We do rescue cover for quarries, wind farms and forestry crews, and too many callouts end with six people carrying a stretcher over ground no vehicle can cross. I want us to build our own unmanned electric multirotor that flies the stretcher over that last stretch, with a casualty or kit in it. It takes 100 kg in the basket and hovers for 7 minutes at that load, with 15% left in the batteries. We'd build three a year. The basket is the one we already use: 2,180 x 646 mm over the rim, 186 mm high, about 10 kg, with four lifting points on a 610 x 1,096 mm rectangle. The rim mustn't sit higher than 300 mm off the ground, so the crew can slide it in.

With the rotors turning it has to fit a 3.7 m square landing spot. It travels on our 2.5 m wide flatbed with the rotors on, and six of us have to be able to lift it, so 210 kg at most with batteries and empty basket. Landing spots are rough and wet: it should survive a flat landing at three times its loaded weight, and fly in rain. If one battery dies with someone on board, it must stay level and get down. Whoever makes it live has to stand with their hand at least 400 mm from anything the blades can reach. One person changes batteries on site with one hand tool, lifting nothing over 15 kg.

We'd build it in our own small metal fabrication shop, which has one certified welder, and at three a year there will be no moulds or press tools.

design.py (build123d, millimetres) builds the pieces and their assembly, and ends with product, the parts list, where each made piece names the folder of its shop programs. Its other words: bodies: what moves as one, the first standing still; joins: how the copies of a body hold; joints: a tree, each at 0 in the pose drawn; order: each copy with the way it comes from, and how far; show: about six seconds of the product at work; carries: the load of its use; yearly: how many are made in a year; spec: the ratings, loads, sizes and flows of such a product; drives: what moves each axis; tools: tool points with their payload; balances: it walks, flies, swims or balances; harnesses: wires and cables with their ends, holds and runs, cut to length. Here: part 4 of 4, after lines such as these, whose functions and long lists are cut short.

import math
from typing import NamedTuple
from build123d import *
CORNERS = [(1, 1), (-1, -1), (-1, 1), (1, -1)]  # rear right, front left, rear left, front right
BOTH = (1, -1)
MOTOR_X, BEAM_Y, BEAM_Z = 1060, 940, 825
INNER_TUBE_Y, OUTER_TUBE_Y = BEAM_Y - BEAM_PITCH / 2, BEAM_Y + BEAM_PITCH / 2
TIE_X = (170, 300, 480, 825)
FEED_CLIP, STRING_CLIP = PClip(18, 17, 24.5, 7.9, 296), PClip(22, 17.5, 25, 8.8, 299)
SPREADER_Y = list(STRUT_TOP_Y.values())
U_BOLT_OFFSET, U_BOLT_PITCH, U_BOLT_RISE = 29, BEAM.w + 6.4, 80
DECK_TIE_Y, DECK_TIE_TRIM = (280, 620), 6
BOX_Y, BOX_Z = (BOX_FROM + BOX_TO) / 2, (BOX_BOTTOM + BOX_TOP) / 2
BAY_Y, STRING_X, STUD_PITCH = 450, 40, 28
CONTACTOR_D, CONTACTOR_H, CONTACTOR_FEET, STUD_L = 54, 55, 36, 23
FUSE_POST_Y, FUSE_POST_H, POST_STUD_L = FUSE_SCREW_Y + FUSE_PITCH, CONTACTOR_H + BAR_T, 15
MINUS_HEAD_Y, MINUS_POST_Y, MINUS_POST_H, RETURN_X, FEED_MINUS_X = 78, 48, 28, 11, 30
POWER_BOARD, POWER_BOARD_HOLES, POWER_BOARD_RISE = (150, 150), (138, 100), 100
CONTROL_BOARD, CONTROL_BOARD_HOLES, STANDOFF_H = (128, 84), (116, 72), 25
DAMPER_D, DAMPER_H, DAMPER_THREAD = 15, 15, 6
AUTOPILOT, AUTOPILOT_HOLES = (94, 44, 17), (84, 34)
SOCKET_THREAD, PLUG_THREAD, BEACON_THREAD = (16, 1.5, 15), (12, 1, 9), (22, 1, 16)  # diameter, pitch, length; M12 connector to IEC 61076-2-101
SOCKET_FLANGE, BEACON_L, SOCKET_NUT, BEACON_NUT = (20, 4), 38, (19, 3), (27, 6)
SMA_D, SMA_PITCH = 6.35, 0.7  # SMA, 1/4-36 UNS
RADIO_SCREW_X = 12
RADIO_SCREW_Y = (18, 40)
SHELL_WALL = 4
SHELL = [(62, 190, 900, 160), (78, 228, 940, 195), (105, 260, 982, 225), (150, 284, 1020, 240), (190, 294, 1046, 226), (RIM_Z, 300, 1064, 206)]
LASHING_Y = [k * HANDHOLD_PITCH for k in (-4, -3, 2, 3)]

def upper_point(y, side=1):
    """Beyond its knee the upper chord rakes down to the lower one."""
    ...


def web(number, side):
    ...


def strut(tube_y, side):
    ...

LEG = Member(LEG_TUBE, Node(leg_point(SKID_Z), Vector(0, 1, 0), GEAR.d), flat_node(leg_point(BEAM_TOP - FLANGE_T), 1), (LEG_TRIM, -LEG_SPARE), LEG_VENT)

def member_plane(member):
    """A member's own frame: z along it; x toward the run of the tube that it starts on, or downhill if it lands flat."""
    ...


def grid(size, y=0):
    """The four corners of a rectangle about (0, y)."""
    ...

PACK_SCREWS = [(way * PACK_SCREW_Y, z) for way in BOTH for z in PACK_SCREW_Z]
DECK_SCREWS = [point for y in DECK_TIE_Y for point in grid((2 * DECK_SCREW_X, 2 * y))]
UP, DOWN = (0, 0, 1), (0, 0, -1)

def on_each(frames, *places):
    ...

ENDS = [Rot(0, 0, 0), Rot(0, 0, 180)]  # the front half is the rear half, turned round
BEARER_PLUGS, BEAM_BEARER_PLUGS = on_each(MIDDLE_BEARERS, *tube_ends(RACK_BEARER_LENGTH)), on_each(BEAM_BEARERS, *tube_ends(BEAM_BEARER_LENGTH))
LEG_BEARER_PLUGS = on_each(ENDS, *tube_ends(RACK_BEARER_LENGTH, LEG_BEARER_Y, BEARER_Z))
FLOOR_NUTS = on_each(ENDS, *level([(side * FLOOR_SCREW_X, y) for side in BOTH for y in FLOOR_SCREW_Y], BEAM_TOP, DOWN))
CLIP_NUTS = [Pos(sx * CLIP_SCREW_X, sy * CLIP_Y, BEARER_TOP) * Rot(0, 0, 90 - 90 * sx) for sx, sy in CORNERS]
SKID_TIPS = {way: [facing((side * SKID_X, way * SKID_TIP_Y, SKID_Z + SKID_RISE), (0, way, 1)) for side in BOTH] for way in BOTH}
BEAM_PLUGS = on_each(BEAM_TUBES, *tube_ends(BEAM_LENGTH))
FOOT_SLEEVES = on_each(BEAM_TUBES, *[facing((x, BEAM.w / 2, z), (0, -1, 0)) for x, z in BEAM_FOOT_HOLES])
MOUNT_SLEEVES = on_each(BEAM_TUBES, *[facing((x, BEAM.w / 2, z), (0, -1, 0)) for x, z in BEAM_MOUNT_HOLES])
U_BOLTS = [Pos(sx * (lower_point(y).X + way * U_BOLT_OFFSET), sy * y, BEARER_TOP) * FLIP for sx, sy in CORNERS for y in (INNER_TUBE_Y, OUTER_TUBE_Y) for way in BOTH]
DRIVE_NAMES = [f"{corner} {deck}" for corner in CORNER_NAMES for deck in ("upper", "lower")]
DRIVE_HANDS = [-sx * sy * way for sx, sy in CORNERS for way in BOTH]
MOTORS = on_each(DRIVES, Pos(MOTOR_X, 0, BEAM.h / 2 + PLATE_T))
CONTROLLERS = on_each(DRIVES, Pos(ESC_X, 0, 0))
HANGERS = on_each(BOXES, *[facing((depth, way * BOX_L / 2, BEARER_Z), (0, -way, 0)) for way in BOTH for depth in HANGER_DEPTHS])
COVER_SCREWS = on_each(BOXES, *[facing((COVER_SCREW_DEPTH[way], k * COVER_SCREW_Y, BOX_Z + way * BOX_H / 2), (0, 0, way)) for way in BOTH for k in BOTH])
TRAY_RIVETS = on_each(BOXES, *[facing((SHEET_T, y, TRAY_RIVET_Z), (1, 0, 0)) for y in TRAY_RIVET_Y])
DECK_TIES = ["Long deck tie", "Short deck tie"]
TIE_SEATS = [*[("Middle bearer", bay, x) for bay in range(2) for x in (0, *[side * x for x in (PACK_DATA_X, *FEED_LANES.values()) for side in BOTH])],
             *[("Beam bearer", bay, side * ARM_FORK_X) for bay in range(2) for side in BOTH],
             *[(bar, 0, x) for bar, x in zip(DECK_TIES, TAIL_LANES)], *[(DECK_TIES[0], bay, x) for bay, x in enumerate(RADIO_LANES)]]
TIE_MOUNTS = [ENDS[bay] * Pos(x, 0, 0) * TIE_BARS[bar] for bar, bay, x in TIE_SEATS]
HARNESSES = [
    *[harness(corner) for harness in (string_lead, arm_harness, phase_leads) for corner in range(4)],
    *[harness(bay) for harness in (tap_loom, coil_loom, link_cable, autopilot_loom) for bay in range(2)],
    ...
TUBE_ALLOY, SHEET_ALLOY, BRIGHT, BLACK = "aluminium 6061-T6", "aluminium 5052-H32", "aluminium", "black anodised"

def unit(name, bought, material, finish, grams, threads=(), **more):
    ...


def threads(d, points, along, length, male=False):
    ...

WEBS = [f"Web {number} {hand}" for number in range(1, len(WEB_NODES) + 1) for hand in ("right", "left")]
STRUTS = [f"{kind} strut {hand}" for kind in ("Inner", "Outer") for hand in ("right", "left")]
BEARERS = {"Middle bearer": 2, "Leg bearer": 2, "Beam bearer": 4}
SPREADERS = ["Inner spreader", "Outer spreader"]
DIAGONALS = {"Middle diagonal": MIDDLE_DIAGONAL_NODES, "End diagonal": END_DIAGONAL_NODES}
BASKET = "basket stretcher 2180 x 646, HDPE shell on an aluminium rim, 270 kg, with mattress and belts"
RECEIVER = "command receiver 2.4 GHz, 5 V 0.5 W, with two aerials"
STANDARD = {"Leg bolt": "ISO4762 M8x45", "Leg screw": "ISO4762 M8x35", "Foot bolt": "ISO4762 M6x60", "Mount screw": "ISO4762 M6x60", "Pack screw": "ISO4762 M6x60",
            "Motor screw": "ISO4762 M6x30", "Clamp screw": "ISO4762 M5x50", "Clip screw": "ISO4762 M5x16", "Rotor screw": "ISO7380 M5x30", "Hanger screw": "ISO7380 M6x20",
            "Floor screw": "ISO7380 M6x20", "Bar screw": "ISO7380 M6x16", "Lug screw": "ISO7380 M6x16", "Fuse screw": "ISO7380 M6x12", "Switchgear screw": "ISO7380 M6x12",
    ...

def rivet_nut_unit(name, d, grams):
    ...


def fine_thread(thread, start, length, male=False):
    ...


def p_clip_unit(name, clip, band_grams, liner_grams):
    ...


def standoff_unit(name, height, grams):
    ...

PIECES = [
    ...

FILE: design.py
    unit("Contactor", "sealed DC contactor 300 A 450 V, plain coil 12 V 6 W", "PBT", "black plastic", 380,
         threads(6, [(0, way * CONTACTOR_FEET / 2, 0) for way in BOTH], UP, 11) + threads(8, [(side * STUD_PITCH / 2, 0, CONTACTOR_H) for side in BOTH], UP, STUD_L, True)),
    unit("Fuse", "bolt-down fuse 125 A 120 V DC, 51 mm centres, M6", "copper", "tin", 20),
    *[unit(f"{name} tap fuse", f"fused ring terminal M{d}, 3 A 125 V DC, with lead", "PA6", "black plastic", 5) for name, d in (("String", 8), ("Bus", 6))],
    unit("Contact washer", "conical contact washer DIN 6796 M6", "spring steel", "zinc steel", 1.4),
    unit("Fuse post", f"standoff insulator {FUSE_POST_H} mm, M6 insert and M6 stud", "glass polyester", "#8f1d16 plastic", 55,
         threads(6, [(0, 0, 0)], UP, 11) + threads(6, [(0, 0, FUSE_POST_H)], UP, POST_STUD_L, True)),
    unit("Bar post", "standoff insulator 28 mm, two M6 inserts", "glass polyester", "#8f1d16 plastic", 26, threads(6, [(0, 0, 0)], UP, 11) + threads(6, [(0, 0, MINUS_POST_H)], DOWN, 9)),
    unit("Autopilot", "autopilot 5 V 3 W, three inertial sensors and barometer, two supply inputs, current-limited ports, ten outputs", "aluminium", "#e8731a paint", 75,
         threads(3, [(x, y, 0) for x, y in grid(AUTOPILOT_HOLES)], UP, 8)),
    unit("Arming socket", "M12 panel socket, 4 pins, IP67, with lead", "brass", "nickel", 20,
         [fine_thread(SOCKET_THREAD, 0, SOCKET_THREAD[2], True), fine_thread(PLUG_THREAD, SOCKET_FLANGE[1], PLUG_THREAD[2] + 1)]),
    unit("Arming plug", "M12 bridging plug, 4 pins, two loops, vibration-proof screw lock", "brass", "red plastic", 18, [fine_thread(PLUG_THREAD, 0, PLUG_THREAD[2], True)]),
    unit("Beacon", "flashing panel lamp with sounder, 22 mm, 12 V 0.6 W, IP65, with lead", "PC", "red plastic", 25, [fine_thread(BEACON_THREAD, 0, BEACON_THREAD[2], True)]),
    unit("Socket nut", "panel nut M16x1.5", "brass", "nickel", 3, [fine_thread(SOCKET_THREAD, SOCKET_NUT[1], SOCKET_NUT[1])]),
    unit("Beacon nut", "panel nut M22x1", "pa66", "black plastic", 2, [fine_thread(BEACON_THREAD, BEACON_NUT[1], BEACON_NUT[1])]),
    unit("Satellite mast", "GNSS antenna and compass on a mast, 5 V 0.5 W, CAN", "ASA", "black plastic", 80, threads(3, [(side * RADIO_SCREW_X, 0, 0) for side in BOTH], UP, 6)),
    unit("Command receiver", RECEIVER, "ASA", "#3f74c9 plastic", 20, threads(3, [(side * RADIO_SCREW_X, 0, 0) for side in BOTH], UP, 6)),
    unit("Receiver aerial", RECEIVER, "PA6", "black plastic", 2),
    unit("Telemetry radio", "telemetry radio 868 MHz, 5 V 2 W", "aluminium", "#d9b324 paint", 35,
         [*threads(3, [(0, -back, 0) for back in RADIO_SCREW_Y], DOWN, 6), {"male": True, "d": SMA_D, "pitch": SMA_PITCH, "from": [0, 0, 0], "to": [0, 0, 8]}]),
    unit("Telemetry whip", "whip aerial 868 MHz, SMA", "PA6", "black plastic", 8, [{"male": False, "d": SMA_D, "pitch": SMA_PITCH, "from": [0, 0, 0], "to": [0, 0, 8]}]),
    unit("Stop receiver", "emergency stop radio receiver 433 MHz, 12 V 0.5 W, two latching outputs", "aluminium", "black paint", 40, threads(3, [(0, -back, 0) for back in RADIO_SCREW_Y], DOWN, 6)),
    standoff_unit("Tall standoff", POWER_BOARD_RISE, 11),
    standoff_unit("Short standoff", STANDOFF_H, 3),
    unit("Stacking standoff", f"hexagon standoff M4 x {STANDOFF_H}, male-female, 7 across flats, aluminium", "aluminium", BRIGHT, 3.5,
         threads(4, [(0, 0, 0)], DOWN, 8, True) + threads(4, [(0, 0, STANDOFF_H)], DOWN, 11)),
    unit("Damper", "silicone gel mount 15 x 15 M4, 1 N/mm, for 50 to 120 g, stud and tapped hole", "zinc steel", "#5d8fb5 rubber", 6,
         threads(4, [(0, 0, 0)], DOWN, 10, True) + threads(4, [(0, 0, DAMPER_H)], DOWN, DAMPER_THREAD)),

    unit("Basket", BASKET, "HDPE", "#d9441a plastic", 9800),
    unit("Mattress", BASKET, "foam", "black foam", 400),
    unit("Patient belt", BASKET, "fabric", "black fabric", 120),
    unit("Belt tail", BASKET, "fabric", "black fabric", 6),
    unit("Lifting loop", "Dyneema cord soft shackle 8 mm, 40 kN", "fabric", "white fabric", 20),
    unit("Carabiner", "screw-gate rescue carabiner, pear shape, steel, 40 kN", "steel", "zinc steel", 210),
    unit("Hanging strap", "sewn polyester sling 50 mm with two folded eyes, EN 354, 22 kN", "fabric", "#f2600f fabric", 60),
    unit("Lashing strap", "polyester lashing strap 38 mm, 500 daN", "fabric", "#f07a2a fabric", 55),
    unit("Lashing buckle", "cam buckle 38 mm, 500 daN", "zinc", "zinc steel", 75),

    unit("U-bolt", "square U-bolt M6 x 45 x 80, A2", "stainless steel 304", "stainless steel", 46,
         threads(6, [(0, way * U_BOLT_PITCH / 2, U_BOLT_RISE) for way in BOTH], DOWN, 25, True)),
    *[rivet_nut_unit(f"{name} rivet nut", d, grams) for name, d, grams in (("Floor", 6, 4.3), ("Hanger", 6, 4.3), ("Pack", 6, 4.3), ("Clip", 5, 2.1), ("Deck", 4, 1.4))],
    p_clip_unit("P-clip", FEED_CLIP, 12.4, 2.5),
    p_clip_unit("String clip", STRING_CLIP, 13.7, 3),
    unit("Beam plug", "ribbed end plug for tube 45 x 45 x 3", "polyethylene", "black plastic", 12),
    unit("Beam bearer plug", "ribbed end plug for tube 45 x 20 x 2, grey", "polyethylene", "grey plastic", 5),
    unit("Bearer plug", "ribbed end plug for tube 30 x 20 x 2, grey", "polyethylene", "grey plastic", 3),
    unit("Leg bearer plug", "ribbed end plug for tube 80 x 20 x 2.5, grey", "polyethylene", "grey plastic", 9),
    unit("Front skid plug", "ribbed, domed end plug for tube dia. 50 x 3, black", "polyethylene", "black plastic", 18),
    unit("Rear skid plug", "ribbed, domed end plug for tube dia. 50 x 3, white", "polyethylene", "white plastic", 18),
    unit("Tie mount", "cable tie mount 19 x 19 for bonding", "pa66", "black plastic", 1),
    unit("Beam tie", "UV-stabilised cable tie 7.6 x 300, black nylon", "pa66", "black plastic", 4),
    *[{name: {"bought": size, "finish": {"Tray rivet": BRIGHT, "Hood insert": "brass"}.get(name, "zinc steel")}} for name, size in STANDARD.items()],
]


# ---------------------------------------------------------------- Joins and bodies

def each(name, count, first=1):
    return [f"{name}-{k}" for k in range(first, first + count)]


def share(name, count, k):
    """The copies that belong to unit k (from 0), where each unit has count of them."""
    return each(name, count, k * count + 1)


def chord_of(member, copy):
    """Which side's chord a right- or left-hand member stands on."""
    return copy if member.endswith("right") else 3 - copy


def rotor_copy(k):
    hand = DRIVE_HANDS[k]
    return f"{'Anticlockwise' if hand > 0 else 'Clockwise'} rotor-{DRIVE_HANDS[:k + 1].count(hand)}"


def first_or_second(sign):
    return 1 if sign > 0 else 2


PAIR = (1, 2)
HOODS = ["Switchgear hood-1", "Switchgear hood-2", "Avionics case-1"]
GASKETS = [*each("Hood gasket", 2), "Case gasket-1"]
STRUT_COPIES = [(name, copy) for name in STRUTS for copy in PAIR]
JOINS = [  # all welds: TIG, 5356 rod
    *[[f"{name}-{copy}", f"{chord} chord-{chord_of(name, copy)}", "weld"] for name in WEBS for copy in PAIR for chord in ("Lower", "Upper")],
    *[[f"{name}-{copy}", chord, "weld"] for name in DIAGONALS for copy in PAIR for chord in (f"Lower chord-{copy}", f"Upper chord-{3 - copy}")],
    *[[f"{name}-{copy}", other, "weld"] for k, (name, copy) in enumerate(STRUT_COPIES) for other in (f"Upper chord-{chord_of(name, copy)}", f"Strut foot-{k + 1}")],
    *[[copy, f"Lower chord-{chord}", "weld"] for name, count in BEARERS.items() for copy in each(name, count) for chord in PAIR],  # flare bevel, both sides
    *[[copy, f"Lower chord-{chord}", "weld"] for copy in [*each("Nose cap", 2), "Tail bracket-1"] for chord in PAIR],
    *[[f"{name}-{copy}", f"Upper chord-{chord}", "weld"] for name in DECK_TIES + SPREADERS for copy in PAIR for chord in PAIR],
    *[[f"Upper chord-{copy}", f"Lower chord-{copy}", "weld"] for copy in PAIR],
    *[[f"Leg-{k + 1}", other, "weld"] for k, (sx, sy) in enumerate(CORNERS) for other in (f"Skid-{first_or_second(sx)}", f"Crossbar-{first_or_second(sy)}", f"Leg flange-{k + 1}")],
    *[[f"{end} skid plug-{copy}", f"Skid-{copy}", "press"] for end in ("Front", "Rear") for copy in PAIR],
    *[[plug, f"Beam tube-{k + 1}", "press"] for k in range(4) for plug in share("Beam plug", 2, k)],
    *[[plug, f"{bearer}-{k + 1}", "press"] for (bearer, count), name in zip(BEARERS.items(), ("Bearer plug", "Leg bearer plug", "Beam bearer plug"))
      for k in range(count) for plug in share(name, 2, k)],
    *[[shoe, f"Skid-{k + 1}", "glue"] for k in range(2) for shoe in share("Skid shoe", 2, k)],
    *[[f"{name}-{k + 1}", f"{'Middle' if abs(at.position.Y) < BOX_Y else 'Leg'} bearer-{first_or_second(at.position.Y)}", "crimp"]
      for name, places in (("Floor rivet nut", FLOOR_NUTS), ("Hanger rivet nut", HANGERS), ("Clip rivet nut", CLIP_NUTS)) for k, at in enumerate(places)],
    *[[f"Deck rivet nut-{k + 1}", f"{DECK_TIES[DECK_TIE_Y.index(abs(y))]}-{first_or_second(y)}", "crimp"] for k, (x, y) in enumerate(DECK_SCREWS)],
    *[[nut, f"Battery pan-{k + 1}", "press"] for k in range(4) for nut in share("Clinch nut", 4, k)],
    *[[nut, "Floor-1", "press"] for nut in share("Clinch nut", 4, 4)],
    *[[nut, f"Battery pan-{k + 1}", "crimp"] for k in range(4) for nut in share("Pack rivet nut", len(PACK_SCREWS), k)],
    *[[f"Base pad-{k + 1}", f"Battery pan-{k + 1}", "glue"] for k in range(4)],
    *[[copy, "Floor-1", "glue"] for copy in GASKETS],
    *[[insert, cover, "press"] for k, cover in enumerate(HOODS) for insert in share("Hood insert", 4, k)],  # knurled, and melted in
    *[[tie, f"Beam tube-{2 * first_or_second(sy) - 1}", "tie"] for k, (sx, sy) in enumerate(CORNERS) for tie in share("Beam tie", len(TIE_X), k)],
    *[[f"Tie mount-{k}", f"{bar}-{bay + 1}", "glue"] for k, (bar, bay, x) in enumerate(TIE_SEATS, 1)],
    *[join for k, (sx, sy) in enumerate(CORNERS, 1) for join in (
        [f"Hanging strap-{k}", f"Crossbar-{first_or_second(sy)}", "tie"], [f"Hanging strap-{k}", f"Carabiner-{k}", "tie"],  # hitched over the crossbar, both eyes clipped into the carabiner
        [f"Lifting loop-{k}", f"Carabiner-{k}", "tie"], [f"Lifting loop-{k}", "Basket-1", "tie"])],  # the carabiner is clipped into the loop's eye
    *[[strap, other, "tie"] for k in range(2) for strap in share("Lashing strap", len(LASHING_Y), k) for other in (f"Skid-{k + 1}", "Basket-1")],
    *[[strap, buckle, "tie"] for strap, buckle in zip(each("Lashing strap", 8), each("Lashing buckle", 8))],  # one end is sewn round the buckle's bar, its cam grips the other
]
BODIES = {"airframe": [], **{f"{name} rotor": [f"Motor bell-{k + 1}", *share("Bearing inner ring", 2, k), rotor_copy(k), f"Rotor cap-{k + 1}", *share("Rotor screw", 6, k)]
                             for k, name in enumerate(DRIVE_NAMES)}}


# ---------------------------------------------------------------- Order of assembly

def put(names, way=None, travel=40):
    step = {"put": [names] if isinstance(names, str) else list(names)}
    return step if way is None else {**step, "from": [round(v, 4) for v in way], "travel": travel}


def put_along(name, places, travel=40, sign=1, first=1):
    """Each copy comes in along its own z; those that point the same way share a step."""
    ways = {}
    for k, place in enumerate(places, first):
        ways.setdefault(tuple(round(v * sign, 4) + 0 for v in Plane(place).z_dir), []).append(f"{name}-{k}")
    return [put(names, way, travel) for way, names in ways.items()]


def group(name, *steps):
    return {"group": name, "steps": list(steps)}


def along_chords(name, y, entry_y):
    """Down between the upper chords where they stand wider, and along them until it seats."""
    return {"put": [name], "path": [[0, entry_y - y, round(upper_point(entry_y).Z - upper_point(y).Z, 2)], [0, 0, 80]]}


def onto_bar(k):
    """A tie mount comes up through the open bay, and across to its bar."""
    seat = Plane(TIE_MOUNTS[k])
    to_bay = math.copysign(BAY_Y, seat.origin.Y) - seat.origin.Y
    return {"put": [f"Tie mount-{k + 1}"], "path": [[0, 0, round(10 * seat.z_dir.Z)], [0, math.copysign(45, to_bay), 0], [0, 0, -260]]}


def over_bearer(k):
    """A U-bolt comes up beside the beam and drops over its bearer; each fourth one then slides under the last web."""
    x, y, _ = U_BOLTS[k].position
    slide = [[-math.copysign(45, x), 0, 0]] if k % 4 == 3 else []
    return {"put": [f"U-bolt-{k + 1}"], "path": [*slide, [0, 0, U_BOLT_RISE + 1], [0, math.copysign(55, y - math.copysign(BEAM_Y, y)), 0], [0, 0, -200]]}


def outward(k):
    """Away from the beam, for drive k."""
    return Vector(0, 0, BOTH[k % 2])


TRUSS_STEPS = [
    put(each("Lower chord", 2)),
    *[put(each(name, count), DOWN) for name, count in BEARERS.items()],
    *[put(each(name, 2), UP, 200) for name in DIAGONALS],
    *[step for k, name in enumerate(WEBS) for step in put_along(name, on_each(ENDS, member_plane(web(k // 2 + 1, BOTH[k % 2])).location), 4)],
    put("Upper chord-1", UP, 200), put("Upper chord-2", UP, 200),
    *[along_chords(f"{name}-{copy}", way * y, way * (y + slide)) for name, y, slide in zip(SPREADERS, SPREADER_Y, (-100, 200)) for copy, way in zip(PAIR, BOTH)],
    *[put(each(name, 2), UP) for name in DECK_TIES],
    *put_along("Nose cap", on_each(ENDS, Plane.ZX.location)), put("Tail bracket-1", DOWN),
    *[step for k, name in enumerate(STRUTS) for step in put_along(name, on_each(ENDS, member_plane(strut((INNER_TUBE_Y, OUTER_TUBE_Y)[k // 2], BOTH[k % 2])).location))],
    put(each("Strut foot", 8), DOWN),
    *put_along("Floor rivet nut", FLOOR_NUTS, 20), *put_along("Hanger rivet nut", HANGERS, 20), put(each("Deck rivet nut", 8), UP, 20), put(each("Clip rivet nut", 4), UP, 20),
    *[onto_bar(k) for k in range(len(TIE_MOUNTS))],
    *put_along("Bearer plug", BEARER_PLUGS, 20), *put_along("Leg bearer plug", LEG_BEARER_PLUGS, 20), *put_along("Beam bearer plug", BEAM_BEARER_PLUGS, 20),
    put(["Arming socket-1", "Beacon-1"], (0, 1, 0), 50), put(["Socket nut-1", "Beacon nut-1"], (0, -1, 0), 50),
]
FLOOR_STEPS = [
    group("autopilot", put("Autopilot shelf-1"), put("Autopilot-1", UP), put(each("Autopilot screw", 4), DOWN)),
    group("floor",
          put("Floor-1"), put(share("Clinch nut", 4, 4), UP), put(GASKETS, UP),
          put(each("Contactor", 4) + each("Fuse post", 8) + each("Bar post", 4), UP), put(each("Switchgear screw", 20), DOWN),
          put(each("Minus bar", 2), UP, 80), put(each("Bar screw", 4), UP, 60),
          put(each("Plus bar", 4), UP), put(each("Bar nut", 4), UP),
          put(each("Fuse", 8), UP), put(each("Bus tap fuse", 4), UP), put(each("Contact washer", 8), UP), put(each("Fuse screw", 8), UP),
          put(each("Tall standoff", 8) + each("Short standoff", 4), UP), put(each("Standoff screw", 12), DOWN),
          put("Control board-1", UP),
          put(each("Stacking standoff", 4), UP), put(each("Damper", 4), UP),
          put("@autopilot", UP), put(each("Shelf screw", 4), UP)),
    put("@floor", DOWN, 200), put(each("Floor washer", 8), DOWN), put(each("Floor screw", 8), DOWN),
    put([*each("Inner grommet", 2), *each("Outer grommet", 2), "Rear grommet-1", "Front grommet-1"], UP, 220),
]
BEAM_STEPS = [
    put(each("Beam tube", 4), DOWN, 60),
    *put_along("Beam sleeve", FOOT_SLEEVES + MOUNT_SLEEVES, 50, -1),
    *put_along("Foot bolt", FOOT_SLEEVES, 65, -1), *put_along("Foot nut", FOOT_SLEEVES, 20),
    *[over_bearer(k) for k in range(len(U_BOLTS))], put(each("Saddle plate", 16), DOWN), put(each("Saddle nut", 32), DOWN),
    *put_along("Beam plug", BEAM_PLUGS, 20),
]

GEAR_STEPS = [
    group("landing gear",
          put(each("Crossbar", 2)),
          *[put(f"Leg-{k + 1}", (sx, 0, 0)) for k, (sx, sy) in enumerate(CORNERS)],
          put(each("Leg flange", 4), UP),
          *put_along("Skid", on_each(ENDS, member_plane(LEG).location), sign=-1),
          *put_along("Front skid plug", SKID_TIPS[-1]), *put_along("Rear skid plug", SKID_TIPS[1]), put(each("Skid shoe", 4), DOWN)),
    put("@landing gear", DOWN, 100),
    put(each("Leg sleeve", 16), UP), put(each("Leg bolt", 8) + each("Leg screw", 8), UP, 50), put(each("Leg nut", 8), DOWN, 60),
]
DRIVE_STEPS = [
    *[step for k, controller in enumerate(CONTROLLERS) for step in (
        group(f"controller {k + 1}",
              put(f"Speed controller-{k + 1}"),
              *[step for end, way in enumerate(BOTH) for step in (put(f"Controller clamp-{2 * k + end + 1}", Plane(controller).x_dir * way),
                                                                  put(share("Controller screw", 2, 2 * k + end), Plane(controller).x_dir * way))]),
        put(f"@controller {k + 1}", outward(k)))],
    *[put([screw for k in range(deck, 8, 2) for screw in share("Clamp screw", 2, k)], outward(deck), 60) for deck in range(2)],
    *[step for k in range(8) for step in (
        group(f"motor {k + 1}",
              put([*[f"Motor {part}-{k + 1}" for part in ("base", "stator", "winding", "bell")], *share("Bearing outer ring", 2, k), *share("Bearing inner ring", 2, k)]),
              put(f"Motor plate-{k + 1}", -outward(k)), put(f"Motor block-{k + 1}", -outward(k)), put(share("Motor screw", 4, k), -outward(k))),
        put(f"@motor {k + 1}", outward(k)))],
    *put_along("Mount screw", MOUNT_SLEEVES, 65, -1),
]
BATTERY_STEPS = [
    *[step for k, (sx, sy) in enumerate(CORNERS) for step in (
        group(f"pan {k + 1}",
              put(f"Battery pan-{k + 1}"),
              *put_along("Clinch nut", COVER_SCREWS[4 * k:4 * k + 4], 10, -1, 4 * k + 1),
              put(f"Battery socket-{k + 1}", (-sx, 0, 0)), put(share("Socket screw", 2, k), (sx, 0, 0), 80),
              put(share("Pack rivet nut", len(PACK_SCREWS), k), (sx, 0, 0), 80), put(f"Base pad-{k + 1}", UP, 20)),
        put(f"@pan {k + 1}", (sx, 0, 0), 140))],
    put(each("Hanger shim", 8), UP), *put_along("Hanger screw", HANGERS, 25),
]
WIRING_STEPS = [  # the lugs are tightened before the power boards cover them
    put(each("Lug nut", 4), UP), put(each("String tap fuse", 4), UP, 60), put(each("Contact washer", 12, 9), UP, 60),
    put(each("Lug screw", 12) + each("Sense screw", 2), UP, 60), put(each("Tap nut", 4) + each("Fuse nut", 8), UP),
    put(each("Power board", 2), UP, 140), put(each("Board screw", 8), UP),
]
CLOSING_STEPS = [
    *[put([f"P-clip band-{k}", f"P-clip liner-{k}"], UP) for k in range(1, 5)],
    *[{"put": [f"Clip washer-{k}"], "path": [[sx * 10, 0, 0], [0, 0, 50]]} for k, (sx, sy) in enumerate(CORNERS, 1)], put(each("Clip screw", 4), UP),
    *[put([f"String clip band-{k}", f"String clip liner-{k}"], DOWN) for k in range(1, 5)],
    *[{"put": [f"Clip washer-{k}"], "path": [[sx * 10, 0, 0], [0, 0, -50]]} for k, (sx, sy) in enumerate(CORNERS, 5)],
    *[{**put(f"Clip screw-{k + 4}", DOWN), "aside": {f"String clip {part}-{k}": [-sx * 0.65, 0, 0] for part in ("band", "liner")}} for k, (sx, sy) in enumerate(CORNERS, 1)],
    {"put": each("Beam tie", 16), "in_place": "tied"},
    *[step for k, cover in enumerate(HOODS) for step in (group(f"hood {k + 1}", put(cover), put(share("Hood insert", 4, k), DOWN)), put(f"@hood {k + 1}", UP, 220))],
    put(each("Hood screw", 12), DOWN, 70),
    put(each("Tray", 2), DOWN, 80), *put_along("Tray rivet", TRAY_RIVETS, 80),
    group("deck",
          put("Deck-1"), put("Satellite mast-1", UP), put(["Command receiver-1", *each("Receiver aerial", 2)], UP), put(each("Radio screw", 4), DOWN),
          put(["Telemetry radio-1", "Stop receiver-1"], DOWN), put(each("Radio screw", 4, 5), UP), put("Telemetry whip-1", UP)),
    put("@deck", UP, 70), put(each("Deck screw", 8), UP),
    *[step for k in range(8) for step in (put(rotor_copy(k), outward(k)), put(f"Rotor cap-{k + 1}", outward(k)), put(share("Rotor screw", 6, k), outward(k)))],
]
RIGGING_STEPS = [
    put(each("Carabiner", 4), DOWN),
    {"put": each("Hanging strap", 4), "in_place": "threaded"},
    put(["Basket-1", "Mattress-1", *each("Patient belt", 4), "Belt tail-1"], DOWN, 250),
    {"put": each("Lifting loop", 4), "in_place": "tied"},
    put(each("Lashing buckle", 8), DOWN, 120),
    {"put": each("Lashing strap", 8), "in_place": "threaded"},
]
PACK_STEPS = [  # nothing is live until here
    *[step for k, (sx, sy) in enumerate(CORNERS) for step in (
        put(f"Battery pack-{k + 1}", (sx, 0, 0), 100), put(share("Pack washer", len(PACK_SCREWS), k), (sx, 0, 0)), put(share("Pack screw", len(PACK_SCREWS), k), (sx, 0, 0), 90),
        put(f"Battery cover-{k + 1}", (sx, 0, 0), 80))],
    *put_along("Cover screw", COVER_SCREWS, 20),
    put("Arming plug-1", (0, 1, 0), 20),
]

product = {
    "name": "Heavy-lift coaxial multirotor with a basket stretcher",
    "yearly": 3,
    "pieces": {name: entry for piece in PIECES for name, entry in piece.items()},
    "bodies": BODIES,
    "joins": JOINS,
    "joints": [{"name": name, "type": "hinge", "on": "airframe", "moves": f"{name} rotor", "at": list(motor.position), "axis": list(UP)} for name, motor in zip(DRIVE_NAMES, MOTORS)],
    # Direct drive, at the motor's continuous and peak current; the controllers limit the rotors to 3700 rpm.
    "drives": [{"joint": name, "by": [f"Motor stator-{k}", f"Motor bell-{k}"], "rated": 30, "peak": 50, "speed": 22200} for k, name in enumerate(DRIVE_NAMES, 1)],
    "tools": [{"on": "Basket-1", "at": [0, 0, SHELL[0][0] + SHELL_WALL], "payload_kg": 100}],
    "carries": [{"on": ["Basket-1"], "newtons": 1000}],
    "balances": True,
    "harnesses": HARNESSES,
    "order": TRUSS_STEPS + FLOOR_STEPS + BEAM_STEPS + GEAR_STEPS + DRIVE_STEPS + BATTERY_STEPS + WIRING_STEPS + CLOSING_STEPS + RIGGING_STEPS + PACK_STEPS,
    "show": [{"move": {name: hand * turns * 360 for name, hand in zip(DRIVE_NAMES, DRIVE_HANDS)}, "seconds": seconds, "steady": True} for turns, seconds in ((1, 1.5), (7, 3), (8, 1.5))],
    "spec": {"grams": 165000,
             "volts": 88.8, "watts": 63500, "run_hours": 0.118,  # in a loaded hover, down to 15% of the charge
             "loads": [{"on": plate, "newtons": 570, "way": list(UP)} for plate in each("Motor plate", 8)]},
}
